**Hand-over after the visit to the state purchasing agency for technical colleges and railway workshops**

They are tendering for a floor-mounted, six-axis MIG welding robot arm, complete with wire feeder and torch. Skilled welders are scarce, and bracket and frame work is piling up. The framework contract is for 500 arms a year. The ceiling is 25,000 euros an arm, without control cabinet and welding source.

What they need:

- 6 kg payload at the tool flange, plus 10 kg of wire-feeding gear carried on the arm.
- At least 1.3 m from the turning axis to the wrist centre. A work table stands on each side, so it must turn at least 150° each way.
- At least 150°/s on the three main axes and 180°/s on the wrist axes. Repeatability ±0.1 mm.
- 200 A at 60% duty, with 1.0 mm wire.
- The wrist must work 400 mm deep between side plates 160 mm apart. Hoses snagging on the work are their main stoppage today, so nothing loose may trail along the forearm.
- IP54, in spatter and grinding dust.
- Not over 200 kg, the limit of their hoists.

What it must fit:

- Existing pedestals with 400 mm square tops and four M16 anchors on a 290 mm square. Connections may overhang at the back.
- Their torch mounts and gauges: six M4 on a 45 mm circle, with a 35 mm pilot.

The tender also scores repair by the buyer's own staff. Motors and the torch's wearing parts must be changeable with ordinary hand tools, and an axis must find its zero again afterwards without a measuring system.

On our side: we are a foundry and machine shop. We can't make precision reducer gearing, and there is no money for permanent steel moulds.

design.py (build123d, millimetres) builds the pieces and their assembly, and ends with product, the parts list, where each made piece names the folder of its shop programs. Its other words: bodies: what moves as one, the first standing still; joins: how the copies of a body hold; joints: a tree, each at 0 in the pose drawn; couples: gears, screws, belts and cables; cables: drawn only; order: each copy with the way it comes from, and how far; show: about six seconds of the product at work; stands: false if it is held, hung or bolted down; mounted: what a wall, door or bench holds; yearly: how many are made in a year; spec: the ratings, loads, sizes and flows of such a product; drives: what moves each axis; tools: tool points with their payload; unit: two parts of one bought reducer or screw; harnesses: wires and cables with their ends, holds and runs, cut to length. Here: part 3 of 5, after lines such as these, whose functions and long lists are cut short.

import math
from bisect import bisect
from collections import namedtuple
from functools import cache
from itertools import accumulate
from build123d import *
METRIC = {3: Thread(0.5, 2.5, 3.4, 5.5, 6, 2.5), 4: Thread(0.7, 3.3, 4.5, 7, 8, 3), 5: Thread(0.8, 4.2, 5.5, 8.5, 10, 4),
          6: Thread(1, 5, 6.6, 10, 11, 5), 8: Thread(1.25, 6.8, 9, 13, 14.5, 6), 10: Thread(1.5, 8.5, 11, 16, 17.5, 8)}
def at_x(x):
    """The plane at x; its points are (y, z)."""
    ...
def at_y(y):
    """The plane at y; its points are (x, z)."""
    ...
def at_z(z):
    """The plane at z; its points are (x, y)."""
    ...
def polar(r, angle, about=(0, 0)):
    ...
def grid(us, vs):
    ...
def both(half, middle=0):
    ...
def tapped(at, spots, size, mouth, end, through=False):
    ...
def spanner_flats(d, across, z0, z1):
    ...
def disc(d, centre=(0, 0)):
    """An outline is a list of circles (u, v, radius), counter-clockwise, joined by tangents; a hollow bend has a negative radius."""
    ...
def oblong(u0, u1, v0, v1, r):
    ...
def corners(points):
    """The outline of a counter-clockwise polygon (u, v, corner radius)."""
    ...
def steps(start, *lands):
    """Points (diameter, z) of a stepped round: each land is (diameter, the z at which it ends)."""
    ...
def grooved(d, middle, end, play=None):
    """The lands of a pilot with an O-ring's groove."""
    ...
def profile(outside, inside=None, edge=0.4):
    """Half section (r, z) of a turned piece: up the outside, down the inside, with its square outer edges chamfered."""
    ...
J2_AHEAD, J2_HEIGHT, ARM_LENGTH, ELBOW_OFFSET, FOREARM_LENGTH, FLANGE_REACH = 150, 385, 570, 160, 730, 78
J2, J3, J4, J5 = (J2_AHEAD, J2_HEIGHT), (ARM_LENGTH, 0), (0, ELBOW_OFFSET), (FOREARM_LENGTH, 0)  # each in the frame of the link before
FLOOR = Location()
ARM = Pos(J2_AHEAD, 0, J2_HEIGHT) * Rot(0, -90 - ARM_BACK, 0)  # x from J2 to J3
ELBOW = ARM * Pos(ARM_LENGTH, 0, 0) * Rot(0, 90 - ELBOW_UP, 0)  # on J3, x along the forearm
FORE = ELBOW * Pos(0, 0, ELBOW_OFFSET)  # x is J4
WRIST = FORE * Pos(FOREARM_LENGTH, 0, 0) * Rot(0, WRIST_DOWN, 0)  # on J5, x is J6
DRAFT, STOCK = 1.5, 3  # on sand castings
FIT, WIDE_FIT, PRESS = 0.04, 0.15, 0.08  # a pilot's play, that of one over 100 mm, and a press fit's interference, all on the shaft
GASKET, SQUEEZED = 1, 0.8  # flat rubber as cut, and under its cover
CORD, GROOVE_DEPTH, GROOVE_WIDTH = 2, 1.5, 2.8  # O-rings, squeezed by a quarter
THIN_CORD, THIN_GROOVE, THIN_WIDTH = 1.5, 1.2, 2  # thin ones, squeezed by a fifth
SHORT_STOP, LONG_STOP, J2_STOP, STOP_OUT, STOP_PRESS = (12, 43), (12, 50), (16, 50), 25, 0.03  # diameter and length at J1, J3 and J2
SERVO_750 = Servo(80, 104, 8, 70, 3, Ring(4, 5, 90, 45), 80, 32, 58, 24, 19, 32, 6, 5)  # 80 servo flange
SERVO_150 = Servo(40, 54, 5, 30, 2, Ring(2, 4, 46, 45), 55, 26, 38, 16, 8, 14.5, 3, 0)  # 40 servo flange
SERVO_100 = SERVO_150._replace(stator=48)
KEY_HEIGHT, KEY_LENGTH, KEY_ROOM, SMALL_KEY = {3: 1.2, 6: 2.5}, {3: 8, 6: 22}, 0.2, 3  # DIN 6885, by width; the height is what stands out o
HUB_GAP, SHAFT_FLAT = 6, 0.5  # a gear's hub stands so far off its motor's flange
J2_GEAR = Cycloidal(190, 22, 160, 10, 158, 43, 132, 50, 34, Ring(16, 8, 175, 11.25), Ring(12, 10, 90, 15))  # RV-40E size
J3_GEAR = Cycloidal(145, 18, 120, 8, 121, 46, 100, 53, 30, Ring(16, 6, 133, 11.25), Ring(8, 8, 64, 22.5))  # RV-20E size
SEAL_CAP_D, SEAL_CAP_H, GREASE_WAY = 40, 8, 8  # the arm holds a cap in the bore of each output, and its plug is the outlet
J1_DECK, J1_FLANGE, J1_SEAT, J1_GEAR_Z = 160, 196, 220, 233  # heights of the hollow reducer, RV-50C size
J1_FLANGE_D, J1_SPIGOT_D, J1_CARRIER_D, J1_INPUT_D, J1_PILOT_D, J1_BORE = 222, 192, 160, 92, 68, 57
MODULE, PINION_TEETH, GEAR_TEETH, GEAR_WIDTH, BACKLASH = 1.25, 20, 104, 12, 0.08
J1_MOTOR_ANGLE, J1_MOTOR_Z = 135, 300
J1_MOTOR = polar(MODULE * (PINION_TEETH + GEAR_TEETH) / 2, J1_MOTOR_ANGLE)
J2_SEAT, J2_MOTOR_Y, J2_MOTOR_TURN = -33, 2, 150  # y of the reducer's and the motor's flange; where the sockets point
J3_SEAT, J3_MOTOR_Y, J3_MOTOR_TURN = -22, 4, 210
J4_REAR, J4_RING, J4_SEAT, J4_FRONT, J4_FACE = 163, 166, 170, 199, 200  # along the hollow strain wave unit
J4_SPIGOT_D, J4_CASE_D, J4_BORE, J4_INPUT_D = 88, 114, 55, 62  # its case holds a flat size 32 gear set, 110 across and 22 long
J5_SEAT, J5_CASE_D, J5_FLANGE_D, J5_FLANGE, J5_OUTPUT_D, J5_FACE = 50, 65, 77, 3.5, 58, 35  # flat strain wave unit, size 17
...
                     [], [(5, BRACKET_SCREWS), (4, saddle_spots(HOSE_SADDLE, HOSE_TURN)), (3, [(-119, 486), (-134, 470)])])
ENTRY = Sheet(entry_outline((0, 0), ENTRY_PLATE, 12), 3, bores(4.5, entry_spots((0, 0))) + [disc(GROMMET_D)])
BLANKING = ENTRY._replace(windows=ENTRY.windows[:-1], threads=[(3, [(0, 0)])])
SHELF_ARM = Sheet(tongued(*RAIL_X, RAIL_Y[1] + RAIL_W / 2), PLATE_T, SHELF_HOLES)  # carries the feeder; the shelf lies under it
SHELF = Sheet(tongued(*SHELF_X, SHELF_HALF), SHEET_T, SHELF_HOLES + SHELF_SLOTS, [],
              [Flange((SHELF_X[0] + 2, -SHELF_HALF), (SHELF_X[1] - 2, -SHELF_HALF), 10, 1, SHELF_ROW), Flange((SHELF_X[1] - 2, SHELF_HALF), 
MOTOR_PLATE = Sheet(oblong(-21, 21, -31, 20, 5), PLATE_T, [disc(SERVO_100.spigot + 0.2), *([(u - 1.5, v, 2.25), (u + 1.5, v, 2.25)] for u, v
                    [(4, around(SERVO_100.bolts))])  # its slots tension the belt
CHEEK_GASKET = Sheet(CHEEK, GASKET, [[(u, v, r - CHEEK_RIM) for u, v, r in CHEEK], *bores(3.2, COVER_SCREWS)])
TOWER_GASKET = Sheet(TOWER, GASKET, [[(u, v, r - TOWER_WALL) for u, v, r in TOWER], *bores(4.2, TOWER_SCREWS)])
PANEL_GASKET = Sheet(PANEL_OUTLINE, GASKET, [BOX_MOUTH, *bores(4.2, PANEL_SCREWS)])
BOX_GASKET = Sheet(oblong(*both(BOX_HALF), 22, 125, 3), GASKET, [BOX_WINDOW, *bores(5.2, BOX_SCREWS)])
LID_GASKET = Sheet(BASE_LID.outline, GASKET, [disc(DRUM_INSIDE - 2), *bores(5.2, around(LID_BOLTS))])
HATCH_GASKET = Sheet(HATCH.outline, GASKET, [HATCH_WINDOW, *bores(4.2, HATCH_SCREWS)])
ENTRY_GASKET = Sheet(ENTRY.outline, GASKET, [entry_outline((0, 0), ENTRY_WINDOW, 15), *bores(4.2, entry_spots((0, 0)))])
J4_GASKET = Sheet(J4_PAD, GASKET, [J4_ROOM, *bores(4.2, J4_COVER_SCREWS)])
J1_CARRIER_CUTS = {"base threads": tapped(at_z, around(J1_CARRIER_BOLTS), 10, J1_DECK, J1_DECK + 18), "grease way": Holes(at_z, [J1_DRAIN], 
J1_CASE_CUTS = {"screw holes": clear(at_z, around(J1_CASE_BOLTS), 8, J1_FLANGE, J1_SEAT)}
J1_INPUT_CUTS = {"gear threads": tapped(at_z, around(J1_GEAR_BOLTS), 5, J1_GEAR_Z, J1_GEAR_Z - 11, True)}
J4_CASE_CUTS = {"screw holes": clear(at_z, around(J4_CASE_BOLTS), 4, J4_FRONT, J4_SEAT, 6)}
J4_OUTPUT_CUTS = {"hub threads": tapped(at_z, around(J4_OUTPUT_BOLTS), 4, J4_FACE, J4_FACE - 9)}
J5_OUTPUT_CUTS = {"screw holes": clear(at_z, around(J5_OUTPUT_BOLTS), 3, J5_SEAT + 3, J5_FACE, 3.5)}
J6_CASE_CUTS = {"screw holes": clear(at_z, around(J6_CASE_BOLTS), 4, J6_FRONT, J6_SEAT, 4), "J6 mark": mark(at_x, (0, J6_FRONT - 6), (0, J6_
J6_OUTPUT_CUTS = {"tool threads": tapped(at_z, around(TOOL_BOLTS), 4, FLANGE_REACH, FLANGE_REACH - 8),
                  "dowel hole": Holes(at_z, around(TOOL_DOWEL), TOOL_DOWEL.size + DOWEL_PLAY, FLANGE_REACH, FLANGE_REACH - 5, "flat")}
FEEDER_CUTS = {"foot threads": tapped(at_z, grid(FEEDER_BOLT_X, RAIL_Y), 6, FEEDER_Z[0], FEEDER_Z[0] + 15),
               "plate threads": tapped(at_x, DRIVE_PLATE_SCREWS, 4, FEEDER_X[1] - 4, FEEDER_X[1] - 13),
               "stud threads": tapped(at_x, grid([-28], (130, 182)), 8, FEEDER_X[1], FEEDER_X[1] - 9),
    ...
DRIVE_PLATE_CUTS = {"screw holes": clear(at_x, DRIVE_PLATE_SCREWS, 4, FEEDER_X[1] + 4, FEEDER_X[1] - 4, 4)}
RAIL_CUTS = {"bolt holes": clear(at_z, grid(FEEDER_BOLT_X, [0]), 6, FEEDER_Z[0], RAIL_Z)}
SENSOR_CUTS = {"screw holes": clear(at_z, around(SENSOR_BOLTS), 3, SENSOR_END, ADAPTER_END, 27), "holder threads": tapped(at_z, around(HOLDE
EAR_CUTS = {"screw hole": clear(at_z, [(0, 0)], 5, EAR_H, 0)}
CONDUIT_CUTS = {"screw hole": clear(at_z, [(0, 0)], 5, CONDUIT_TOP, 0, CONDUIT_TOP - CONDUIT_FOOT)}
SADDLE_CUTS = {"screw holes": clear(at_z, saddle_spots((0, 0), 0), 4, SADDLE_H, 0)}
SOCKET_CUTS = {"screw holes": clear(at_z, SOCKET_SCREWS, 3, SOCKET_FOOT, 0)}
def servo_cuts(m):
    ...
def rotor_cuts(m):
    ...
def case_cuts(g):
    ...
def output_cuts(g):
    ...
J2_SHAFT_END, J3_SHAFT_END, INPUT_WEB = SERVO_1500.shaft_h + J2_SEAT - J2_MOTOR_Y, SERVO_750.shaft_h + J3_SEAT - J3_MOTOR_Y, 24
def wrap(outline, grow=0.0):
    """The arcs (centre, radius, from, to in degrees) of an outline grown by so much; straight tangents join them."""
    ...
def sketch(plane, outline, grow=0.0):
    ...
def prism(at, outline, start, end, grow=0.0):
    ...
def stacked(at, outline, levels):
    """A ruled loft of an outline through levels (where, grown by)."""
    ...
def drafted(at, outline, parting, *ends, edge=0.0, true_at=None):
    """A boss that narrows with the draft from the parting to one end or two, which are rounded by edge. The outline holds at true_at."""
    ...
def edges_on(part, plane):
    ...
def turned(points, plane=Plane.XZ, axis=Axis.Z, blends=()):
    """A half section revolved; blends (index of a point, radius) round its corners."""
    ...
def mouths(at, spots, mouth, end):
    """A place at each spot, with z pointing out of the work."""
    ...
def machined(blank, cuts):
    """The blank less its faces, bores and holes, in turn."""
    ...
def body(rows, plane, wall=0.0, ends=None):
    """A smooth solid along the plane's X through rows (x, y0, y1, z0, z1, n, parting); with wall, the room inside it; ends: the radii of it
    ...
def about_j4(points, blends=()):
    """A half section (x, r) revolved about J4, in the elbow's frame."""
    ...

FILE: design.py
@cache
def elbow_skin():
    with BuildPart() as p:
        add(about_j4([(BARREL_REAR - 5, 0), (BARREL_REAR - 4, 32), (BARREL_REAR, 34), (BARREL_REAR + 1, BARREL_R), (172, BARREL_R),
                      (BARREL_FRONT + STOCK, BARREL_NOSE_R - 0.5), (BARREL_FRONT + 5, 0)], [(3, 26), (4, 100)]))
        add(drafted(at_y, TOWER, 0, TOWER_Y - STOCK, true_at=TOWER_Y))
        add(drafted(at_y, J4_PAD, 0, J4_PAD_Y + STOCK, true_at=J4_PAD_Y))
        add(drafted(at_y, BARREL_PAD, 0, -9, 9))
        add(prism(at_x, BULGE, BULGE_X[0] - 5, BULGE_X[1] + 5) & drafted(at_y, oblong(*BULGE_X, 80, 140, 5), 0, -70, true_at=-66))
        add(stacked(at_y, disc(ELBOW_D), [(J3_SEAT - STOCK, -0.7), (0, 0), (10, -0.3), (ELBOW_FAR, -ELBOW_TAPER)]))
        add([drafted(at_y, disc(15, spot), 0, ELBOW_FAR) for spot in (J3_CLAMP, ELBOW_TIE)])
        add(drafted(at_y, oblong(-45, -5, 50, SHELF_Z + STOCK, 3), 0, -19, 27))
        add(body(WEB_ROWS, SLANTED))
        add([drafted(at_y, disc(24, spot), -5, J3_SEAT - STOCK) for spot in J3_STOPS])
        add(drafted(at_y, [(*s, 7) for s in ELBOW_PAD], -15, -24, edge=1))
        add(drafted(at_y, entry_outline(ELBOW_ENTRY, (74, 46), 14), 10, ELBOW_FAR + STOCK))
        add(drafted(at_y, disc(ELBOW_WELL_D), 40, J3_MOTOR_Y + STOCK, true_at=J3_MOTOR_Y, edge=1.5), mode=Mode.SUBTRACT)
        add(stacked(at_y, disc(SERVO_750.spigot - 7), [(-40, 1), (0, 0), (20, 0.5)]), mode=Mode.SUBTRACT)
    return p.part


@cache
def elbow_room():
    inside, rear = BARREL_R - ELBOW_WALL, BARREL_REAR + 9
    with BuildPart() as p:
        add(body(WEB_ROWS[2:-1], SLANTED, ELBOW_WALL))
        add(prism(at_y, disc(2 * J3_STOP_RADIUS + 20), -40, 40), mode=Mode.SUBTRACT)
        split(bisect_by=at_x(J4_REAR), keep=Keep.BOTTOM)
        add(about_j4([(30, 0), (30, BUSH_D / 2 - STOCK), (rear, BUSH_D / 2 - STOCK), (rear, inside), (J4_REAR, inside), (J4_REAR, J4_SPIGOT_D / 2 - STOCK),
                      (J4_SEAT + STOCK, J4_SPIGOT_D / 2 - STOCK), (J4_SEAT + STOCK, 53), (220, 53), (220, 0)], [(3, 19), (4, 5)]))
        add(prism(at_y, TOWER, TOWER_Y - 8, TOWER_LEDGE, -TOWER_WALL))
        add(prism(at_y, EARTH_PAD, TOWER_LEDGE, EARTH_PAD_Y), mode=Mode.SUBTRACT)
        add(prism(at_y, oblong(92, J4_REAR, 128, 200, 20), -70, -20))
        add(prism(at_y, J4_WINDOW, 30, J4_PAD_Y + 8))
        add(prism(at_y, entry_outline(ELBOW_ENTRY, ENTRY_WINDOW, 15), 5, ELBOW_FAR + 8))
    return p.part


def make_elbow():
    return machined(elbow_skin() - elbow_room(), ELBOW_CUTS)


@cache
def elbow_cover_skin():
    return stacked(at_y, TOWER, [(2, 0.1), (-9, -0.3), (-TOWER_COVER_H, -7)])


@cache
def elbow_cover_room():
    return drafted(at_y, [(u, v, r - TOWER_WALL - 1) for u, v, r in TOWER], 2, TOWER_COVER_WALL - TOWER_COVER_H, 22, edge=4)


def make_elbow_cover():
    return machined(elbow_cover_skin() - elbow_cover_room(), TOWER_COVER_CUTS)


@cache
def neck_skin():
    with BuildPart() as p:
        with BuildSketch(Plane.XZ):
            with BuildLine():
                Spline(*NECK_CURVE)
                Polyline(NECK_CURVE[-1], (NECK_FRONT + 5, 0), (NECK_REAR - 5, 0), NECK_CURVE[0])
            make_face()
        revolve(axis=Axis.X)
    return p.part


@cache
def neck_room():
    return turned([(NECK_ROOM[0][0], 0), *NECK_ROOM, (NECK_ROOM[-1][0], 0)], axis=Axis.X)


def make_forearm_neck():
    return machined(neck_skin() - neck_room(), NECK_CUTS)


@cache
def fork_skin():
    with BuildPart() as p:
        add(turned(ROOT_SECTION, axis=Axis.X))
        add(stacked(at_y, ROOT_CHIN, [(-70, 1.8), (0, 0), (70, 1.8)]), mode=Mode.SUBTRACT)
        add(drafted(at_y, CHEEK, 0, *both(CHEEK_OUT + STOCK), true_at=CHEEK_OUT))
    return p.part


@cache
def fork_gap():
    """The open way between the cheeks, under the motor box and into the root."""
    front = MOTOR_BOX[1] + 4
    with BuildPart() as p:
        add(prism(at_y, oblong(front, 800, -70, 90, 4), *both(CHEEK_IN)))
        add(prism(at_x, corners([(CHEEK_IN, -2, 4), (-CHEEK_IN, -2, 4), (-CHEEK_IN, -46, 30), (CHEEK_IN, -46, 30)]), MOTOR_BOX[0], front + 10))
        add(prism(at_x, [(0, 0, TUNNEL_R), (0, -10, TUNNEL_R)], MOTOR_BOX[0], front + 10))
    return p.part


@cache
def fork_room():
    """The box of the two wrist motors, with a channel for their leads over the tunnel."""
    with BuildPart() as p:
        add(prism(at_y, corners([(492, 3, 4), (MOTOR_BOX[1] - 4, 3, 4), (MOTOR_BOX[1] - 4, 62, 4), (540, 66, 100), (492, 64, 12)]), *both(CHEEK_IN)))
        add(prism(at_x, corners([(36, 4, 4), (36, 30, 10), (22, 44, 10), (-22, 44, 10), (-36, 30, 10), (-36, 4, 4)]), MOTOR_BOX[0], 500))
        add(prism(at_x, disc(2 * TUNNEL_R + 8), 470, 610), mode=Mode.SUBTRACT)
        add(prism(at_y, MOTOR_WINDOW, *both(CHEEK_OUT + 8), -2))
    return p.part


def make_fork():
    return machined(fork_skin() - fork_gap() - fork_room(), FORK_CUTS)


@cache
def wrist_skin():
    with BuildPart() as p:
        add(drafted(at_y, WRIST_SIDE, 0, *both(WRIST_HALF + 2)))
        add(prism(at_x, corners([(*polar(63, 90 * k), 4) for k in range(4)]), -40, 80), mode=Mode.INTERSECT)
        add(drafted(at_y, disc(WRIST_HUB_D + 1), 0, *both(WRIST_HALF + 2)))
    return p.part


def make_wrist():
    return machined(wrist_skin(), WRIST_CUTS)


# ---------------------------------------------------------------- Turned, milled and sawn pieces


def hobbed(blank, teeth, width):
    """A turned blank with involute teeth, one of them on +x."""
    pitch, pressure = MODULE * teeth / 2, math.radians(20)
    base, root, tip = pitch * math.cos(pressure), pitch - 1.25 * MODULE, pitch + 1.2 * MODULE

    def flank(r, way):
        roll = math.acos(min(base / r, 1))
        return polar(r, way * math.degrees((math.pi * MODULE / 2 + BACKLASH) / (2 * pitch) - math.tan(pressure) + pressure + math.tan(roll) - roll))

    with BuildPart() as gap:
        with BuildSketch():
            with BuildLine():
                for way in (-1, 1):
                    ThreePointArc(*[flank(r, way) for r in (max(base, root), pitch, tip)])
                    if base > root:
                        Line(flank(root, way), flank(base, way))
                for r in (root, tip):
                    Line(flank(r, -1), flank(r, 1))
            make_face()
        extrude(amount=width, dir=(0, 0, 1))
    with BuildPart() as p:
        add(turned(blank))
        with PolarLocations(0, teeth, 180 / teeth):
            add(gap.part, mode=Mode.SUBTRACT)
    return p.part


def make_centre_gear():
    return machined(hobbed(GEAR_BLANK, GEAR_TEETH, GEAR_WIDTH), GEAR_CUTS)


def make_pinion():
    neck, start, end = PINION_NECK
    return machined(hobbed(PINION_BLANK, PINION_TEETH, start) - Pos(0, 0, start) * tube(2 * neck, neck, end - start), PINION_CUTS)


def make_cable_tube():
    return turned(J1_TUBE)


def make_j2_cap():
    return turned(HUB_CAPS["J2"])


def make_j3_cap():
    return turned(HUB_CAPS["J3"])


def make_seal_cap():
    return machined(turned(SEAL_CAP), SEAL_CAP_CUTS)


def make_post():
    return turned(POST)


def tube(outside, inside, length):
    with BuildPart() as p:
        with BuildSketch():
            Circle(outside / 2)
            Circle(inside / 2, mode=Mode.SUBTRACT)
        extrude(amount=length)
    return p.part


@cache
def make_buffer():
    return tube(*BUFFER)


def make_j2_buffer():
    return tube(*J2_BUFFER)


def make_short_stop_pin():
    return turned(PIN_SECTIONS[SHORT_STOP])


def make_long_stop_pin():
    return turned(PIN_SECTIONS[LONG_STOP])


def make_j2_stop_pin():
    return turned(PIN_SECTIONS[J2_STOP])


def make_guide_tube():
    return machined(turned(GUIDE_TUBE), GUIDE_CUTS)


def block(x, y, z):
    with BuildPart() as p:
        with Locations((x[0], y[0], z[0])):
            Box(x[1] - x[0], y[1] - y[0], z[1] - z[0], align=Align.MIN)
    return p.part


def keyway(bore, z0, z1, width=SMALL_KEY):
    return block((0, bore / 2 + KEY_HEIGHT[width] + KEY_ROOM), both(width / 2), (z0, z1))


def make_stop_block():
    return machined(block(*zip(*STOP_BLOCK)), STOP_BLOCK_CUTS)


def make_gauge_plate():
    return machined(prism(at_z, GAUGE_OUTLINE, 0, GAUGE_T), GAUGE_CUTS)


def make_feeder_rail():
    return machined(block(RAIL_X, both(RAIL_W / 2), (RAIL_Z, FEEDER_Z[0])), RAIL_CUTS)


def make_j4_hub():
    return machined(turned(J4_HUB), J4_HUB_CUTS)


def make_guide_bush():
    return machined(turned(GUIDE_BUSH), GUIDE_BUSH_CUTS)


def make_j4_motor_mount():
    return machined(prism(at_z, J4_MOUNT_OUTLINE, 0, J4_MOUNT), J4_MOUNT_CUTS)


def make_j4_motor_cover():
    with BuildPart() as p:
        extrude(sketch(at_y(J4_PAD_Y + J4_COVER_H), J4_PAD), J4_COVER_H)
        fillet(edges_on(p, at_y(J4_PAD_Y + J4_COVER_H)), 1)
    return machined(p.part, J4_COVER_CUTS)


def cheek_cover(s):
    with BuildPart() as p:
        add(prism(at_y, CHEEK, s * (CHEEK_OUT + SQUEEZED), s * COVER_OUT))
        fillet(edges_on(p, at_y(s * COVER_OUT)), COVER_EDGE)
    return machined(p.part, cheek_cover_cuts(s))


def make_near_cheek_cover():
    return cheek_cover(-1)


def make_far_cheek_cover():
    return cheek_cover(1)


@cache
def pulley(teeth):
    with BuildPart() as p:
        add(turned(pulley_blank(teeth)))
        groove = prism(at_z, oblong(0, 2 * TOOTH_GAP, *both(TOOTH_GAP / 2), TOOTH_GAP / 2), PULLEY_FLANGE, PULLEY_H + 1)
        with PolarLocations(pulley_d(teeth) / 2 - TOOTH_DEPTH, teeth):
            add(groove, mode=Mode.SUBTRACT)
        add(keyway(PULLEYS[teeth], 0, PULLEY_H), mode=Mode.SUBTRACT)
    return machined(p.part, pulley_cuts(teeth))


def make_pulley_23():
    return pulley(23)


def make_pulley_30():
    return pulley(30)


def make_pulley_40():
    return pulley(40)


def make_pulley_81():
    return pulley(81)


def make_trunnion():
    return machined(turned(TRUNNION), TRUNNION_CUTS)


def make_bearing_housing():
    return machined(turned(BEARING_HOUSING), HOUSING_CUTS)


def make_mitre_shaft():
    return machined(turned(MITRE_SHAFT), MITRE_SHAFT_CUTS)


def make_wrist_sleeve():
    return turned(WRIST_SLEEVE)


def make_wrist_cap():
    return machined(turned(WRIST_CAP), WRIST_CAP_CUTS)


def make_torch_adapter():
    return machined(turned(TORCH_ADAPTER), ADAPTER_CUTS)


def make_torch_holder():
    return machined(turned(TORCH_HOLDER), HOLDER_CUTS)


def make_torch_grip():
    return machined(turned(TORCH_GRIP), GRIP_CUTS)


def make_torch_cap():
    return machined(turned(TORCH_CAP), {"thread": CAP_THREAD_HOLE})


def make_torch_body():
    return machined(turned(TORCH_BODY), {"stud thread": STUD_THREAD, **BODY_CUTS})


def swan_tube(outside, inside, start, end):
    """A tube along the swan neck, from start on J6 to end in the tip holder."""
    with BuildPart() as p:
        with BuildLine(Plane.XZ):
            FilletPolyline((start, 0), (SWAN_CORNER, 0), polar(TIP_START + end, -SWAN_ANGLE, (SWAN_CORNER, 0)), radius=SWAN_R)
        with BuildSketch(at_x(start)):
            Circle(outside / 2)
            Circle(inside / 2, mode=Mode.SUBTRACT)
        sweep()
    return p.part


def make_swan_neck():
    return machined(swan_tube(SWAN_D, SWAN_D - 2 * SWAN_WALL, SWAN_START, TIP_SOCKET), SWAN_CUTS)


def make_tip_holder():
    with BuildPart() as p:
        add(turned(TIP_HOLDER))
        add(prism(at_z, disc(SOCKET_RELIEF[0]), *SOCKET_RELIEF[1:]), mode=Mode.SUBTRACT)
    return machined(p.part, {"neck thread": SOCKET_THREAD, **TIP_HOLDER_CUTS})


def make_nozzle():
    return turned(NOZZLE)


# ---------------------------------------------------------------- Sheet pieces


def flange_plane(sheet, flange):
    """Across a flange's edge at its start: x out of the sheet, y the sheet's z, z back along the edge; the origin is the bend's centre."""
    along = (Vector(flange.end) - Vector(flange.start)).normalized()
    return Plane((*flange.start, sheet.t / 2 + flange.way * (sheet.t / 2 + BEND_R[sheet.t])), x_dir=along.cross(Vector(0, 0, 1)), z_dir=-along)


def cut_and_bent(sheet):
    """A blank with its holes, and its flanges bent square."""
    t = sheet.t
    with BuildPart() as p:
        extrude(sketch(Plane.XY, sheet.outline), t, dir=(0, 0, 1))
        add([prism(at_z, w, -1, t + 1) for w in [*sheet.windows, *(disc(size, s) for size, spots in sheet.threads for s in spots)]], mode=Mode.SUBTRACT)
        for flange in sheet.flanges:
            across, r = flange_plane(sheet, flange), BEND_R[t]
            with BuildSketch(across):
                Circle(r + t)
                Circle(r, mode=Mode.SUBTRACT)
                with Locations(((r + t) / 2, -flange.way * (r + t) / 2)):
                    Rectangle(r + t, r + t, mode=Mode.INTERSECT)
                with Locations((r + t / 2, flange.way * flange.leg / 2)):
                    Rectangle(t, flange.leg)
            extrude(amount=-math.dist(flange.start, flange.end))
            for along, beyond, d in flange.holes:
                with Locations(across.location * Pos(r + t / 2, flange.way * beyond, -along)):
                    Cylinder(d / 2, 2 * t, rotation=(0, 90, 0), mode=Mode.SUBTRACT)
    return p.part


def make_base_lid():
    return cut_and_bent(BASE_LID)


def make_panel():
    return cut_and_bent(PANEL)


def make_tail_lid():
    return cut_and_bent(TAIL_LID)


def make_rim_plate():
    return cut_and_bent(RIM_PLATE)


def make_hose_tray():
    return cut_and_bent(TRAY)


def make_hose_bracket():
    return cut_and_bent(HOSE_BRACKET)


def make_entry_plate():
    return cut_and_bent(ENTRY)


def make_blanking_plate():
    return cut_and_bent(BLANKING)


def make_feeder_shelf():
    return cut_and_bent(SHELF)


def make_motor_plate():
    return cut_and_bent(MOTOR_PLATE)


def make_cheek_gasket():
    return cut_and_bent(CHEEK_GASKET)


def make_elbow_gasket():
    return cut_and_bent(TOWER_GASKET)

def make_panel_gasket():
    return cut_and_bent(PANEL_GASKET)


def make_box_gasket():
    return cut_and_bent(BOX_GASKET)


def make_lid_gasket():
    return cut_and_bent(LID_GASKET)


def make_hatch_gasket():
    return cut_and_bent(HATCH_GASKET)


def make_entry_gasket():
    return cut_and_bent(ENTRY_GASKET)


def make_j4_gasket():
    return cut_and_bent(J4_GASKET)


def make_hatch():
    return cut_and_bent(HATCH)


def make_shelf_arm():
    return cut_and_bent(SHELF_ARM)


def make_encoder_board():
    with BuildPart() as p:
        with BuildSketch():
            Rectangle(*BOARD_SIZE)
            with Locations(*BOARD_HOLES):
                Circle(1.6, mode=Mode.SUBTRACT)
            with Locations(*(Vector(BOARD_CELL) + Vector(CELL_PEG) * side for side in (-1, 1))):
                Circle(1.32, mode=Mode.SUBTRACT)
        extrude(amount=BOARD_T)
    return p.part


# ---------------------------------------------------------------- Bought units


def plain(outside, inside=None):
    return turned(profile(outside, inside, 0.3))


def servo_section(m, z, reliefs):
    with BuildSketch(at_z(z)) as s:
        Rectangle(m.frame, m.frame)
        Circle(m.corner / 2, mode=Mode.INTERSECT)
        if reliefs:
            width = METRIC[m.bolts.size].head + m.frame / 12
            with PolarLocations(m.bolts.pcd / 2 + width, 4, 45):
                SlotCenterToCenter(2 * width, width, mode=Mode.SUBTRACT)
            Circle(m.bolts.pcd / 2 + 1, mode=Mode.INTERSECT)
    return s.sketch


def rotor_lands(m, gap):
    """Code disc, brake disc, rear bearing, magnets and front bearing; with a gap, the room that they turn in."""
    back, journal = -m.stator - m.brake, m.shaft + 0.1 * gap
    lands = [(journal, back - 8 - gap), (0.7 * m.encoder_d + 2 * gap, back - 7 + gap), (journal, back + m.brake / 2 - gap), (0.62 * m.frame + 2 * gap, back + m.brake / 2 + 4 + gap)]
    for d, z0, z1 in ((1.6 * m.shaft, 2 - m.stator, 7 - m.stator), (0.5 * m.frame, 11 - m.stator, -11), (1.6 * m.shaft, -7, -2)):
        lands += [(journal, z0 - gap), (d + gap, z1 + gap)]
    return back - 10 - gap, *lands, (journal, m.shaft_h)


def rotor_room(m):
    return turned(profile(steps(*rotor_lands(m, 0.5)), edge=0))


@cache
def servo_stator(m):
    with BuildPart() as p:
        extrude(servo_section(m, -m.flange, False), m.flange)
        extrude(servo_section(m, -m.stator, True), m.stator - m.flange)
        add(plain(steps(-1, (m.spigot - FIT, m.spigot_h))))
        add(rotor_room(m), mode=Mode.SUBTRACT)
    return machined(p.part, servo_cuts(m))


def servo_sockets(m):
    """The mouths of the power and the encoder socket; z is the way the plug comes out."""
    back = -m.stator - m.brake
    if m.end_screw:
        return [Plane((r, 0, z), x_dir=(0, 1, 0), z_dir=(1, 0, 0)) for r, z in ((m.frame / 2 + 10, back + m.brake / 2), (m.encoder_d / 2 + 10, back - m.encoder / 2))]
    return [Plane((m.frame / 2 + 5, y, back - 2)) for y in both(6.5)]


@cache
def servo_brake(m):
    with BuildPart() as p:
        extrude(servo_section(m, -m.stator - m.brake, True), m.brake)
        add(prism(at_z, disc(m.frame + 4), -m.stator - m.brake, 0), mode=Mode.INTERSECT)
        if m.end_screw:
            extrude(sketch(servo_sockets(m)[0], disc(20)), -14)
        add(rotor_room(m), mode=Mode.SUBTRACT)
    return p.part


@cache
def servo_encoder(m):
    back = -m.stator - m.brake
    with BuildPart() as p:
        extrude(sketch(at_z(back - m.encoder), disc(m.encoder_d)), m.encoder)
        fillet(edges_on(p, at_z(back - m.encoder)), m.encoder / 8)
        if m.end_screw:
            extrude(sketch(servo_sockets(m)[1], disc(15)), -14)
        else:
            extrude(sketch(at_z(back - m.encoder + 2), oblong(10, m.frame / 2 + 9, -12.5, 12.5, 2)), m.encoder - 4)
        add(rotor_room(m), mode=Mode.SUBTRACT)
    return p.part


def key(shaft, middle, width=SMALL_KEY):
    """A round-ended key on the +x side of a shaft; motors and reducers come with theirs fitted."""
    top = shaft / 2 + KEY_HEIGHT[width]
    return prism(at_x, oblong(*both(width / 2), *both(KEY_LENGTH[width] / 2, middle), width / 2), top - width, top, -0.01)


@cache
def servo_rotor(m):
    with BuildPart() as p:
        add(plain(steps(*rotor_lands(m, 0))))
        add(key(m.shaft, (HUB_GAP + m.shaft_h) / 2, m.key))
    return machined(p.part, rotor_cuts(m))


def cycloidal_case(g):
    outside = steps(-g.spigot, *grooved(g.spigot_d, -g.spigot / 2, 0), (g.flange_d, g.flange), (g.nose_d, g.nose))
    return machined(plain(outside, steps(-g.spigot, (g.output_d + 0.06, 4), (g.output_d + 12, g.flange + 4), (g.output_d + 0.06, g.nose))), case_cuts(g))


def cycloidal_output(g):
    outside = steps(1 - g.spigot, (g.output_d - FIT, 4.05), (g.output_d + 11, g.flange + 3.95), (g.output_d - FIT, g.nose), (g.output_d - WIDE_FIT, g.face))
    inside = steps(1 - g.spigot, (g.input_d + 0.5, g.face - 24), (g.output_d / 2, g.face - 12), (g.input_d, g.face - SEAL_CAP_H - 0.1), (SEAL_CAP_D, g.face))
    return machined(plain(outside, inside), output_cuts(g))


def cycloidal_input(g, m, shaft_end):
    start = shaft_end - m.shaft_h + HUB_GAP
    with BuildPart() as p:
        add(plain(steps(start, (g.input_d, shaft_end + 6), (g.input_d - 12, shaft_end + INPUT_WEB)), steps(start, (m.shaft, shaft_end), (METRIC[m.end_screw].clearance, shaft_end + INPUT_WEB))))
        add(keyway(m.shaft, start, shaft_end, m.key), mode=Mode.SUBTRACT)
    return p.part


def j1_carrier():
    outside = steps(J1_DECK, (J1_CARRIER_D - WIDE_FIT, J1_DECK + 6), (J1_CARRIER_D - FIT, J1_FLANGE - 9.95), (J1_CARRIER_D + 11, J1_FLANGE + 13.95), (J1_CARRIER_D - FIT, J1_SEAT + 6))
    return machined(plain(outside, steps(J1_DECK, (J1_BORE, 200), (78.1, 208), (71.1, J1_GEAR_Z - 12), (J1_INPUT_D + 2, J1_SEAT + 6))), J1_CARRIER_CUTS)


def j1_case():
    outside = steps(J1_DECK + 8, (182, J1_FLANGE), (J1_FLANGE_D, J1_SEAT), *grooved(J1_SPIGOT_D, J1_SEAT + 5, J1_SEAT + 9))
    return machined(plain(outside, steps(J1_DECK + 8, (J1_CARRIER_D + 0.06, J1_FLANGE - 10), (J1_CARRIER_D + 12, J1_FLANGE + 14), (J1_CARRIER_D + 0.06, J1_SEAT + 9))), J1_CASE_CUTS)


def j1_input():
    return machined(plain(steps(200.1, (78, 207.9), (71, J1_GEAR_Z - 11), (J1_INPUT_D, J1_GEAR_Z), (J1_PILOT_D - FIT, J1_GEAR_Z + 6)), steps(200.1, (J1_BORE, J1_GEAR_Z + 6))), J1_INPUT_CUTS)


def j4_case():
    outside = steps(J4_REAR, *grooved(J4_SPIGOT_D, J4_RING, J4_SEAT), (J4_CASE_D, J4_FRONT))
    return machined(plain(outside, steps(J4_REAR, (67.1, J4_SEAT + 1), (J4_WAVE_D + 2.6, J4_FRONT - 11), (91, J4_FRONT - 2), (88.1, J4_FRONT))), J4_CASE_CUTS)


def j4_output():
    outside = steps(J4_SEAT + 1.5, (J4_WAVE_D + 2.5, J4_FRONT - 10.95), (90.5, J4_FRONT - 2.05), (88, J4_FACE))
    return machined(plain(outside, steps(J4_SEAT + 1.5, (J4_WAVE_D + 0.6, J4_FACE - 12), (J4_BORE, J4_FACE))), J4_OUTPUT_CUTS)


def j4_input():
    with BuildPart() as p:
        add(plain(steps(J4_PULLEY_X, (J4_INPUT_D - FIT, J4_PULLEY_X + PULLEY_H + 0.2), (67, J4_SEAT + 1.1), (J4_WAVE_D, J4_SEAT + 10.5)), steps(J4_PULLEY_X, (J4_BORE, J4_SEAT + 10.5))))
        add(key(J4_INPUT_D, J4_PULLEY_X + PULLEY_H / 2))
    return p.part


def j5_case():
    inside = steps(CHEEK_IN + 1, (J5_OUTPUT_D + 0.06, 43), (J5_OUTPUT_D + 3, 48), (J5_OUTPUT_D + 0.06, J5_SEAT + J5_FLANGE))
    return machined(plain(steps(CHEEK_IN + 1, (J5_CASE_D - FIT, J5_SEAT), (J5_FLANGE_D, J5_SEAT + J5_FLANGE)), inside), HOUSING_CUTS)


def j5_output():
    outside = steps(J5_FACE, (J5_OUTPUT_D - FIT, 43.05), (J5_OUTPUT_D + 2.5, 47.95), (J5_OUTPUT_D - FIT, J5_SEAT + 3))
    return machined(plain(outside, steps(J5_FACE, (12.1, 41), (37, 49), (12.1, J5_SEAT + 3))), J5_OUTPUT_CUTS)


def j5_input():
    with BuildPart() as p:
        add(plain(steps(J5_FACE + 1, (12, 41.1), (36, 48.9), (12, PULLEY_Y), (7.99, PULLEY_Y + PULLEY_H))))
        add(key(8, PULLEY_Y + PULLEY_H / 2))
    return p.part


def j6_case():
    with BuildPart() as p:
        add(plain(steps(J6_REAR, *grooved(J6_SPIGOT_D, J6_RING, J6_SEAT + 1))))
        extrude(sketch(at_z(J6_SEAT), WRIST_FRONT), J6_FRONT - J6_SEAT, dir=(0, 0, 1))
        add(plain(steps(J6_REAR - 1, (J6_INPUT_D + 0.06, 51), (J6_WAVE_D + 2.6, 61), (J6_OUTPUT_D + 0.1, 62), (J6_OUTPUT_D + 4, 68), (J6_OUTPUT_D + 0.1, FLANGE_REACH))), mode=Mode.SUBTRACT)
    return machined(p.part, J6_CASE_CUTS)


def j6_output():
    outside = steps(52, (J6_WAVE_D + 2.5, 61.05), (J6_OUTPUT_D, 62.05), (J6_OUTPUT_D + 3, 67.95), (J6_OUTPUT_D, FLANGE_REACH))
    return machined(plain(outside, steps(52, (J6_WAVE_D + 0.6, 61), (J6_BORE, FLANGE_REACH - 3.5), (TOOL_PILOT, FLANGE_REACH))), J6_OUTPUT_CUTS)


def j6_input():
    start = CROWN_SEAT + GEAR_SHIM
    with BuildPart() as p:
        add(plain(steps(start, (J6_INPUT_D - FIT, 51.1), (J6_WAVE_D, 60.5)), steps(start, (J6_INPUT_BORE, 60.5))))
        add(key(J6_INPUT_D, CROWN_SCREW_Z))
    return p.part


def mitre_gear(hub, bore, seat, screw, first, hand):
    """A spiral mitre gear whose cones meet at the origin; hub and bore are points (r, z), seat is the keyway, first is the angle of a tooth's heel."""
    m, cone = MITRE_MODULE, MITRE_MODULE * MITRE_TEETH / math.sqrt(2)
    toe, half = 1 - MITRE_FACE / cone, math.pi * m / 4 - 0.05
    flank = [(half + 0.36 * m, -1.4 * m), (half, 0), (half - 0.42 * m, m)]
    root = Vector(cone - 1.25 * m, cone + 1.25 * m) / math.sqrt(2)
    with BuildPart() as tooth:
        for f in (toe + (1 - toe) * k / 3 for k in range(4)):
            twist = hand * math.degrees(math.sqrt(2) * math.tan(math.radians(MITRE_SPIRAL)) * math.log(f))
            with BuildSketch(Rot(0, 0, twist) * Plane(Vector(1, 0, 1) * (f * cone / math.sqrt(2)), x_dir=(0, -1, 0), z_dir=(1, 0, 1)).location):
                Polygon(*[(f * u, f * v) for u, v in flank + [(-u, v) for u, v in flank[::-1]]], align=None)
        loft()
    with BuildPart() as p:
        add(turned([(bore[-1][0], MITRE_FRONT), (root.X * toe - 0.5, MITRE_FRONT), (root.X * toe, root.Y * toe), (root.X, root.Y), (root.X - 1, root.Y + 1), (hub[0][0], root.Y + 1), *hub, *bore]))
        with PolarLocations(0, MITRE_TEETH, first):
            add(tooth.part)
        add(seat, mode=Mode.SUBTRACT)
    return machined(p.part, screw)


MITRE_CUTS = {"set screw thread": tapped(at_x, [(0, MITRE_SCREW_Z)], 3, 10, 4, True)}
CROWN_CUTS = {"set screw thread": tapped(at_x, [(0, CROWN_SCREW_Z)], 3, CROWN_HUB, J6_INPUT_D / 2, True)}


def mitre_pinion():
    back = TRUNNION_IN - GEAR_SHIM
    return mitre_gear([(10, back - 0.2), (5.2, back - 0.2), (5.2, back)], [(4, back)], keyway(8, MITRE_FRONT, back), MITRE_CUTS, 180 / MITRE_TEETH, -1)


def mitre_crown():
    back = CROWN_SEAT + 10
    return mitre_gear([(CROWN_HUB, back)], [(J6_INPUT_D / 2, back), (J6_INPUT_D / 2, CROWN_SEAT), (J6_INPUT_BORE / 2, CROWN_SEAT)], keyway(J6_INPUT_D, CROWN_SEAT, back), CROWN_CUTS, 0, 1)


def circlip():
    with BuildPart() as p:
        with BuildSketch():
            Circle(CIRCLIP_D / 2 + 1.5)
            with Locations(*grid([5.2], both(1.7))):
                Circle(1.4)
                Circle(0.6, mode=Mode.SUBTRACT)
            Circle(CIRCLIP_D / 2, mode=Mode.SUBTRACT)
            Rectangle(8, 0.8, align=(Align.MIN, Align.CENTER), mode=Mode.SUBTRACT)
        extrude(amount=CIRCLIP_T)
    return p.part


def belt(first, first_teeth, second, second_teeth):
    """A toothed belt round two pulleys; its teeth are drawn on the free spans."""
    wheels = [(*first, pulley_d(first_teeth) / 2), (*second, pulley_d(second_teeth) / 2)]
    arcs = wrap(wheels)
    with BuildPart() as p:
        with BuildSketch(at_z((PULLEY_H - BELT_WIDTH) / 2)):
            add(sketch(Plane.XY, wheels, BELT_BACK))
            add(sketch(Plane.XY, wheels), mode=Mode.SUBTRACT)
            for (c0, r0, _, leave), (c1, r1, arrive, _) in zip(arcs, arcs[::-1]):
                a, b = Vector(polar(r0, leave, c0)), Vector(polar(r1, arrive, c1))
                with Locations(*[a + (b - a).normalized() * s for s in range(10, int((b - a).length) - 9, BELT_PITCH)]):
                    Circle(0.9)
        extrude(amount=BELT_WIDTH)
    return p.part


@cache
def o_ring(pilot, cord=CORD, groove=GROOVE_DEPTH):
    with BuildPart() as p:
        Torus(pilot / 2 - groove + cord / 2, cord / 2)
    return p.part


def lip_seal(shaft, outside, width):
    r, rim, wall = shaft / 2, outside / 2, (outside - shaft) / 8
    return turned([(r, 0.5), (r + wall, 0.5), (r + 1.5 * wall, width - wall), (rim - wall, width - wall), (rim - wall, 0), (rim, 0), (rim, width), (r + 0.5 * wall, width), (r, 1.5)])


def inner_ring(bearing):
    return plain(steps(0, (bearing[1], bearing[3])), steps(0, (bearing[0], bearing[3])))


def outer_ring(bearing):
    return plain(steps(0, (bearing[2], bearing[3])), steps(0, (bearing[1] + 0.1, bearing[3])))


@cache
def screw(standard, size, length):
    """A cap screw, a button head screw or a set screw, with its socket."""
    r, tip, head = size / 2, min(0.12 * size, 0.6), METRIC[size].head / 2
    top, across = {"ISO4762": ([(head, 0), (head, 0.9 * size), (0.9 * head, size)], METRIC[size].key),
                "ISO7380": ([(0.95 * size, 0), (0.95 * size, 0.08 * size), (0.86 * size, 0.22 * size), (0.42 * size, 0.55 * size)], size / 2 + 0.5),
                "ISO4026": ([], size / 2)}[standard]
    high = top[-1][1] if top else 0
    with BuildPart() as p:
        add(turned([(0, -length), (r - tip, -length), (r, tip - length), (r, 0), *top, (0, high)]))
        with BuildSketch(at_z(high)):
            RegularPolygon(across / 2, 6, major_radius=False)
        extrude(amount=-0.55 * (high or 0.7 * size), mode=Mode.SUBTRACT)
    return p.part


def dowel(d, length):
    return plain(steps(0, (d, length)))


def nut(size, flats, height):
    with BuildPart() as p:
        with BuildSketch():
            RegularPolygon(flats / 2, 6, major_radius=False)
            Circle(size / 2, mode=Mode.SUBTRACT)
        extrude(amount=height)
    return p.part


def lock_washer():
    with BuildPart() as p:
        with BuildSketch():
            Circle(4)
            Circle(2.15, mode=Mode.SUBTRACT)
            with PolarLocations(4, 8):
                Rectangle(2, 1.2, mode=Mode.SUBTRACT)
        extrude(amount=LOCK_WASHER)
    return p.part


@cache
def cable_clamp():
    """A hinged ring that latches round the harness, with a fixing ear at the origin."""
    with BuildPart() as p:
        extrude(sketch(Plane.XY, [(0, 0, 6), (CLAMP_REACH, 0, 7)]), EAR_H, dir=(0, 0, 1))
        extrude(sketch(Plane.XY, disc(19, (CLAMP_REACH, 0))), 12)
        add(prism(at_z, disc(ARM_BUNDLE_D, (CLAMP_REACH, 0)), 0, 12), mode=Mode.SUBTRACT)
        add(block(both(0.15, CLAMP_REACH), (-8.7, 10), (0, 12)), mode=Mode.SUBTRACT)  # it parts here, but for its film hinge
    return machined(p.part, EAR_CUTS)


@cache
def conduit_holder():
    """A hinged ring along x on a foot, with a lip at one end; the driver reaches its screw through the lid."""
    axis, (rear, front) = (0, CONDUIT_AXIS), both(CONDUIT_LENGTH / 2)
    with BuildPart() as p:
        extrude(sketch(at_x(rear), disc(CONDUIT_RING, axis)), CONDUIT_LENGTH)
        extrude(sketch(at_x(front - 4), disc(CONDUIT_RING + 5, axis)), 4)
        extrude(sketch(Plane.XY, disc(POST_D + 2)), CONDUIT_AXIS)
        with Locations(*[(-2, y, CONDUIT_AXIS) for y in both(CONDUIT_RING / 2 + 2)]):
            Box(10, 8, 8)  # hinge and catch
        add(prism(at_x, disc(CONDUIT_BORE, axis), rear, front), mode=Mode.SUBTRACT)
    return machined(p.part, CONDUIT_CUTS)


@cache
def saddle_half(start, end):
    with BuildPart() as p:
        extrude(sketch(at_z(start), oblong(-20, 20, -8, 8, 3)), end - start, dir=(0, 0, 1))
        add(prism(at_y, disc(TRUNK_D, (0, SADDLE_AXIS)), -9, 9), mode=Mode.SUBTRACT)
    return machined(p.part, SADDLE_CUTS)


@cache
def tie_post():
    with BuildPart() as p:
        add(plain(steps(-3, (3, 0), (10, TIE_POST_H))))
        add(block(both(2.5), both(6), (TIE_POST_H - 4, TIE_POST_H - 2)), mode=Mode.SUBTRACT)
    return p.part


def grommet(hole, flange, bore):
    """Its bead springs out behind a plate, or is squeezed in a long hole."""
    return plain([(hole, -6), (1.05 * hole, -ENTRY.t), *steps(-ENTRY.t, (hole, 0), (flange, 2.5))], steps(-6, (bore, 2.5)))


def boot():
    """A rubber cone from the turret's collar to the harness, just under the tray's saddle."""
    with BuildPart() as p:
        for wall, mode in ((BOOT_WALL, Mode.ADD), (0, Mode.SUBTRACT)):
            add(prism(at_z, disc(COLLAR_D - 0.4), TURRET_DECK + 1, COLLAR_TOP + wall, wall), mode=mode)
            loft([sketch(at_z(z), outline, wall) for z, outline in ((COLLAR_TOP, disc(40)), (BOOT_TOP - BOOT_NECK, disc(TRUNK_D, BOOT_MOUTH)), (BOOT_TOP, disc(TRUNK_D, BOOT_MOUTH)))], ruled=True, mode=mode)
    return p.part


def ear_clamp(bore):
    with BuildPart() as p:
        add(tube(bore + 1.2, bore, 5))
        add(block((bore / 2 + 0.1, bore / 2 + 3), both(3), (0, 5)))
    return p.part


def socket_block(size, z0, z1):
    return prism(at_z, entry_outline((0, 0), size, 4), z0, z1)


def latch_pegs(z):
    return [prism(at_y, disc(LATCH_PEG_D, (x, z)), *both(SOCKET_BODY[1] / 2 + 3)) for x in LATCH_PEGS]


@cache
def socket():
    with BuildPart() as p:
        add([socket_block(SOCKET_FLANGE, 0, SOCKET_FOOT), socket_block(SOCKET_BODY, 0, SOCKET_H), socket_block(SOCKET_INSERT, -10, 0), *latch_pegs(SOCKET_H - 10)])
        add([socket_block(SOCKET_INSERT, SOCKET_H - 10, SOCKET_H), latch()], mode=Mode.SUBTRACT)
    return machined(p.part, SOCKET_CUTS)


@cache
def latch():
    length, width = SOCKET_BODY
    with BuildPart() as p:
        add(socket_block((length, width + 5), SOCKET_H - 3, SOCKET_H + 7))
        add(block(both(length / 2), both(LATCH_TAB[0] / 2), (SOCKET_H, SOCKET_H + 7 + LATCH_TAB[1])))  # thumb tabs
        add(socket_block((length - 4, width), 0, 2 * SOCKET_H), mode=Mode.SUBTRACT)
    return p.part


@cache
def hood():
    top = SOCKET_H + 50
    with BuildPart() as p:
        add(socket_block(SOCKET_BODY, SOCKET_H, top))
        fillet(edges_on(p, at_z(top)), 3)
        add([socket_block(SOCKET_INSERT, SOCKET_H - 10, SOCKET_H), *latch_pegs(SOCKET_H + 14)])
        add([prism(at_z, disc(20), top - 12, top), latch()], mode=Mode.SUBTRACT)
    return p.part


def feeder_case():
    (rear, front), (low, high) = FEEDER_X, FEEDER_Z
    with BuildPart() as p:
        add(prism(at_y, corners([(rear, low, 12), (front - 4, low, 3), (front - 4, high, 3), (rear, high, 3)]), *FEEDER_Y))
        add([prism(at_x, disc(60, FEED_MOTOR), rear - 34, rear), prism(at_x, disc(54, FEED_MOTOR), rear - 66, rear - 34)])  # feed motor
        fillet(edges_on(p, at_x(rear - 66)), 4)
        add([prism(at_y, disc(7, (x, 165)), FEEDER_Y[0] - 2, FEEDER_Y[0]) for x in (rear + 7, front - 13)])
        add(prism(at_x, oblong(-42, 10, low + 6, 200, 3), front - 4, front))
        add([prism(at_y, disc(20, FEEDER_SOCKET), FEEDER_Y[1], FEEDER_Y[1] + 8), prism(at_x, disc(10, TRIP_SOCKET), front - 4, front)])
        add(prism(at_x, disc(7, (-54, 130)), rear - 4, rear))  # inching button
        add(at_x(rear - 59).location * Pos(*FEED_MOTOR) * tube(56, 53, 1), mode=Mode.SUBTRACT)  # seam of the motor's cap
    return machined(p.part, FEEDER_CUTS)


def feeder_drive_plate():
    return machined(prism(at_x, oblong(12, FEEDER_Y[1] - 4, FEEDER_Z[0] + 1, FEEDER_Z[1] - 2, 8), FEEDER_X[1] - 4, FEEDER_X[1] + 4), DRIVE_PLATE_CUTS)


def feeder_outlet():
    with BuildPart() as p:
        with BuildSketch(at_x(FEEDER_X[1] + 5)):
            with Locations(J4):
                RegularPolygon(10.5, 6, major_radius=False, rotation=30)
        extrude(amount=16)
        add([prism(at_x, disc(d, J4), start, OUTLET_FACE) for d, start in ((10, OUTLET_REAR), (16, FEEDER_X[1]), (19, OUTLET_FACE - 2.5))])
        add([prism(at_x, disc(GAS_BORE, J4), OUTLET_REAR, PIN_TIP), prism(at_x, disc(GAS_SPIGOT, J4), PIN_TIP - 0.5, OUTLET_FACE)], mode=Mode.SUBTRACT)
    return p.part


def feeder_bush():
    return plain(steps(-FEEDER_BUSH_FLANGE, (FEEDER_WASHER[0], 0), (FEEDER_BUSH_D, 7)), steps(-FEEDER_BUSH_FLANGE, (6.2, 7)))


def feeder_stud():
    return plain(steps(-8, (8, 0), (16, 3), (12, 10)))


def feeder_coupling():
    return plain(steps(-8, (8, 0), (10, 5), (13, 17)))


def wire_inlet():
    return plain(steps(-8, (8, 0), (12, 12)), steps(-8, (2, 2), (8, 12)))


def union_nut():
    """Captive on the feeder's outlet, it draws the power pin's shoulder tight on the outlet's face."""
    section = profile(steps(UNION_REAR, (27, UNION_END)), steps(UNION_REAR, (16.1, OUTLET_FACE - 2.5), (19.1, OUTLET_FACE + 1), (UNION_THREAD, UNION_END)), 1)
    return about_j4([(x, r) for r, x in section])


def gas_spigot(ring, end):
    """The lands of a spigot with a thin O-ring's groove."""
    return (GAS_SPIGOT - FIT, ring - THIN_WIDTH / 2), (GAS_SPIGOT - 2 * THIN_GROOVE, ring + THIN_WIDTH / 2), (GAS_SPIGOT - FIT, end)


def power_pin():
    return plain(steps(PIN_TIP, *gas_spigot(PIN_RING, OUTLET_FACE), (UNION_THREAD, UNION_END + 1), (PIN_D, PIN_END)), steps(PIN_TIP, (GAS_BORE, PIN_END)))


def swivel_stator():
    """The cable is crimped into it."""
    end = JACKET_END - 2.05
    return plain(steps(SWIVEL_REAR, (STATOR_D, SWIVEL_FACE - 0.05), (12, SWIVEL_FACE + 3.05), (15, end)), steps(SWIVEL_REAR, (GAS_BORE, end)))


def swivel_rotor():
    """Its stud draws its shoulder tight on the torch body; two flats take the spanner, and a set screw on the plain land locks it."""
    outside = steps(SWIVEL_FACE, (ROTOR_D, BODY_REAR), (STUD_D, STUD_END), (STUD_CORE - 0.4, STUD_RING - 3), *gas_spigot(STUD_RING, STUD_RING + 3))
    inside = steps(SWIVEL_FACE, (12.06, SWIVEL_FACE + 3), (15.06, JACKET_END - 2), (GAS_BORE, STUD_RING + 3))
    return machined(plain(outside, inside), spanner_flats(ROTOR_D, 17, JACKET_END, BODY_REAR + 1))


def swivel_jacket():
    return plain(steps(SWIVEL_REAR - 4, (JACKET_D, JACKET_END)), steps(SWIVEL_REAR - 4, (STATOR_D + 0.1, SWIVEL_FACE), (ROTOR_D, JACKET_END)))


def neck_nut():
    with BuildPart() as p:
        with BuildSketch(at_z(NUT_REAR)):
            RegularPolygon(19 / 2, 6, major_radius=False)
        extrude(amount=NUT_END - NUT_REAR)
        add(turned(profile(steps(NUT_REAR, (UNION_THREAD, BODY_END + 1.5), (14.4, BODY_END + 2.6)) + steps(BODY_END + 4.7, (10.2, NUT_END)), edge=0)), mode=Mode.SUBTRACT)
    return p.part


def shock_sensor():
    return machined(plain(steps(ADAPTER_END, (SENSOR_D, SENSOR_END)), steps(ADAPTER_END, (SENSOR_BORE, SENSOR_END))), SENSOR_CUTS)


def contact_tip():
    return plain([*steps(TIP_STEM - 6, (TIP_THREAD, TIP_STEM), (8, NOZZLE_END - 12)), (4, NOZZLE_END - 1)], [(3, TIP_STEM - 6), *steps(TIP_STEM - 4, (1.1, NOZZLE_END - 1))])


# ---------------------------------------------------------------- Places


def place(at, level, spot=(0, 0), turn=0, flip=False):
    """A place on one of the planes: z along its normal (+x, -y or +z), or against it if flipped."""
    return at(level).location * Pos(*spot) * Rot(0, 0, turn) * Rot(180 * flip, 0, 0)

MOTORS = {"J1": place(at_z, J1_MOTOR_Z, J1_MOTOR, 45, True), "J2": place(at_y, J2_MOTOR_Y, J2, J2_MOTOR_TURN),
          "J3": ELBOW * place(at_y, J3_MOTOR_Y, turn=J3_MOTOR_TURN), "J4": FORE * place(at_x, J4_MOTOR_X, (J4_MOTOR_Y, 0), 180),
          "J5": FORE * place(at_y, -J5_SEAT, J5_MOTOR, 180), "J6": FORE * place(at_y, J5_SEAT, J6_MOTOR, 180, True)}
J1_ROTOR, PINION = MOTORS["J1"] * Rot(0, 0, -180 / PINION_TEETH), place(at_z, J1_GEAR_Z - 1, J1_MOTOR, 45 + 180 / PINION_TEETH)
J2_CASE, J2_OUTPUT, J2_INPUT = place(at_y, J2_SEAT, J2), ARM * place(at_y, J2_SEAT), place(at_y, J2_SEAT, J2, J2_MOTOR_TURN)
J3_CASE, J3_OUTPUT, J3_INPUT = ELBOW * place(at_y, J3_SEAT), ARM * place(at_y, J3_SEAT, J3), ELBOW * place(at_y, J3_SEAT, turn=J3_MOTOR_TURN)
ON_J4, ON_J6 = FORE * place(at_x, 0), WRIST * place(at_x, 0)
FORK_NEAR, FORK_FAR = FORE * place(at_y, 0, J5), FORE * place(at_y, 0, J5, flip=True)
WRIST_NEAR, WRIST_FAR = WRIST * place(at_y, 0), WRIST * place(at_y, 0, flip=True)
TIP = WRIST * Pos(SWAN_CORNER, 0, 0) * Rot(0, SWAN_ANGLE, 0) * place(at_x, TIP_START)
J4_MOUNT_AT, J4_PULLEY = MOTORS["J4"] * place(at_z, -MOUNT_SEAT, turn=180), ON_J4 * Pos(0, 0, J4_PULLEY_X)
J5_PULLEY, J6_PULLEY = FORK_NEAR * Pos(0, 0, PULLEY_Y), WRIST_FAR * Pos(0, 0, PULLEY_Y)
MOTOR_PULLEYS = {j: MOTORS[j] * place(at_z, m.shaft_h, flip=True) for j, m in (("J4", SERVO_150), ("J5", SERVO_100), ("J6", SERVO_150))}
MOTOR_PLATES = [MOTORS["J5"] * Rot(0, 0, 180), MOTORS["J6"]]
LID, PANEL_AT, TAIL_AT = Pos(0, 0, LID_Z - BASE_LID.t), place(at_panel, SQUEEZED), Pos(0, 0, TAIL_LID_Z)
HATCH_AT, J4_COVER_AT = place(at_y, HATCH_Y + SQUEEZED + HATCH.t), ELBOW * Pos(0, SQUEEZED, 0)
GAUGE_AT = place(at_x, GAUGE_X - GAUGE_T / 2, (GAUGE_Y, TAIL_LID_Z - GAUGE_H))
CAP_PLACES = [ARM * place(at_y, floor + CAP + PEG_LENGTH, spot) for floor, spot in ((J2_POCKET_FLOOR, (0, 0)), (J3_POCKET_FLOOR, J3))]
SEAL_CAPS = [at * Pos(0, 0, g.face - SEAL_CAP_H - 0.1) for at, g in ((J2_OUTPUT, J2_GEAR), (J3_OUTPUT, J3_GEAR))]
BOARD = LID * Pos(*BOARD_AT, STANDOFF_H)
SOCKET_PLACES = [PANEL_AT * Pos(*spot, PANEL.t) for spot in SOCKETS]
RIM_PLATE_AT, TRAY_AT, BRACKET_AT = place(at_y, RIM_PAD_Y), place(at_y, TRAY_Y), place(at_y, TRAY_Y - PLATE_T)
SADDLES = [place(at_z, LID_Z, BASE_SADDLE, 90), place(at_y, TRAY_Y, TRAY_SADDLE, 0, True), place(at_y, TRAY_Y - PLATE_T, HOSE_SADDLE, HOSE_TURN, True)]
POSTS = [ARM * place(at_y, J2_POCKET_FLOOR + 1, J2_POST, 190), ARM * place(at_y, J3_POCKET_FLOOR + 1, J3_POST, -10)]
HOLDERS = [*(post * Pos(0, 0, POST_H) for post in POSTS), place(at_y, RIM_PAD_Y - RIM_PLATE.t, RIM_HOLDER, RIM_HOLDER_TURN)]
CLAMPS = [place(at_y, SHOULDER_FAR, J2_CLAMP, J2_CLAMP_ANGLE, True), ELBOW * place(at_y, ELBOW_FAR, J3_CLAMP, J3_CLAMP_ANGLE, True)]
ENTRIES = [ARM * place(at_y, ARM_WINDOW_Y + SQUEEZED, ARM_WINDOWS[0], flip=True), ELBOW * place(at_y, ELBOW_FAR + SQUEEZED, ELBOW_ENTRY, flip=True)]
BLANKING_AT = ARM * place(at_y, ARM_WINDOW_Y + SQUEEZED, ARM_WINDOWS[1], flip=True)
EARTHS = {"Earth stud-1": Pos(*EARTH_POINT, LID_Z), "Earth stud-2": PANEL_AT * place(at_z, 0, PANEL_EARTH, flip=True),  # the bare faces under the earth leads
          **{f"Arm earth screw-{k}": ARM * place(at_y, y, spot, flip=True) for k, (spot, y) in enumerate(ARM_EARTHS, 1)},
          **{f"Elbow earth screw-{k}": ELBOW * place(at_y, EARTH_PAD_Y + 0.5, spot) for k, spot in enumerate(ELBOW_EARTHS, 1)},
          "Fork earth screw-1": FORE * place(at_y, -J5_SEAT, FORK_EARTH)}
EARTH_STUDS = [(EARTHS["Earth stud-1"], BASE_LID), (EARTHS["Earth stud-2"], PANEL)]
GROMMETS = [ENTRIES[0] * Pos(0, 0, ENTRY.t), ARM * place(at_y, J3_HUB, J3_CABLE_HOLE, flip=True), ENTRIES[1] * Pos(0, 0, ENTRY.t)]
TIE_POSTS = [ARM * place(at_y, ARM_WINDOW_Y + SQUEEZED, ARM_WINDOWS[1]), ELBOW * place(at_y, ELBOW_FAR, ELBOW_TIE, flip=True)]
LEAD_GROMMET = FORE * place(at_x, NECK_FRONT, LEAD_HOLE, flip=True)
TOWER_COVER_AT, SHELF_AT = ELBOW * Pos(0, TOWER_Y - SQUEEZED, 0), ELBOW * Pos(0, 0, SHELF_Z)
BASE_STOP, NOSE_STOP = Pos(-STOP_RADIUS, 0, STOP_BLOCK[1][2]), place(at_z, RIM_Z, (STOP_RADIUS, 0), flip=True)
SHOULDER_STOPS, ELBOW_STOPS = [place(at_y, J2_STOP_Y, s) for s in J2_STOPS], [ELBOW * place(at_y, J3_SEAT, s) for s in J3_STOPS]


def heads(frame, holes):
    """Where the screws' heads bear on a set of holes."""
    return [frame * mouth * Pos(0, 0, -holes.sink[1] if holes.sink else 0) for mouth in mouths(holes.at, holes.spots, holes.mouth, holes.end)]


def over(frame, threads, grip):
    """Where the screws' heads stand, so far above the mouths of their threads."""
    return [seat * Pos(0, 0, grip) for seat in heads(frame, threads)]


def on_flat(frame, cuts, length, flat_depth=SHAFT_FLAT):
    """A set screw whose tip bears on the shaft."""
    hole = cuts["set screw thread"]
    return over(frame, hole, hole.end - hole.mouth - flat_depth + length)


def on_key(frame, cuts):
    """A set screw M3x4 whose tip bears on the key."""
    return on_flat(frame, cuts, 4, 0.01 - KEY_HEIGHT[SMALL_KEY])


def on_sheet(frame, spots, z):
    return [frame * Pos(*spot, z) for spot in spots]


CAP_SCREW, BUTTON, GRUB = "ISO4762", "ISO7380", "ISO4026"
SCREWS = {  # name: standard, size, length, body, places; class 12.9, button heads 10.9, all torqued
    "Deck plug": (GRUB, 8, 8, "base", heads(FLOOR, BASE_CUTS["fixture threads"])),
    "J1 drain plug": (GRUB, 10, 10, "base", heads(FLOOR, BASE_CUTS["drain thread"])),
    **{f"{j} drain plug": (GRUB, 8, 8, "lower arm", heads(at, SEAL_CAP_CUTS["grease outlet"])) for j, at in zip(("J2", "J3"), SEAL_CAPS)},
    "Hatch screw": (BUTTON, 4, 10, "base", over(FLOOR, BASE_CUTS["hatch threads"], SQUEEZED + HATCH.t)),
    "J1 carrier screw": (CAP_SCREW, 10, 30, "base", heads(FLOOR, BASE_CUTS["carrier holes"])),
    "Lid screw": (BUTTON, 5, 12, "base", over(FLOOR, BASE_CUTS["lid threads"], SQUEEZED + BASE_LID.t)),
    "Board screw": (BUTTON, 3, 6, "base", on_sheet(BOARD, BOARD_HOLES, BOARD_T)),
    "Base saddle screw": (CAP_SCREW, 4, 30, "base", heads(SADDLES[0], SADDLE_CUTS["screw holes"])),
    "Box screw": (CAP_SCREW, 5, 16, "base", over(FLOOR, BASE_CUTS["box threads"], 7 + SQUEEZED)),
    "Panel screw": (BUTTON, 4, 10, "base", on_sheet(PANEL_AT, PANEL_SCREWS, PANEL.t)),
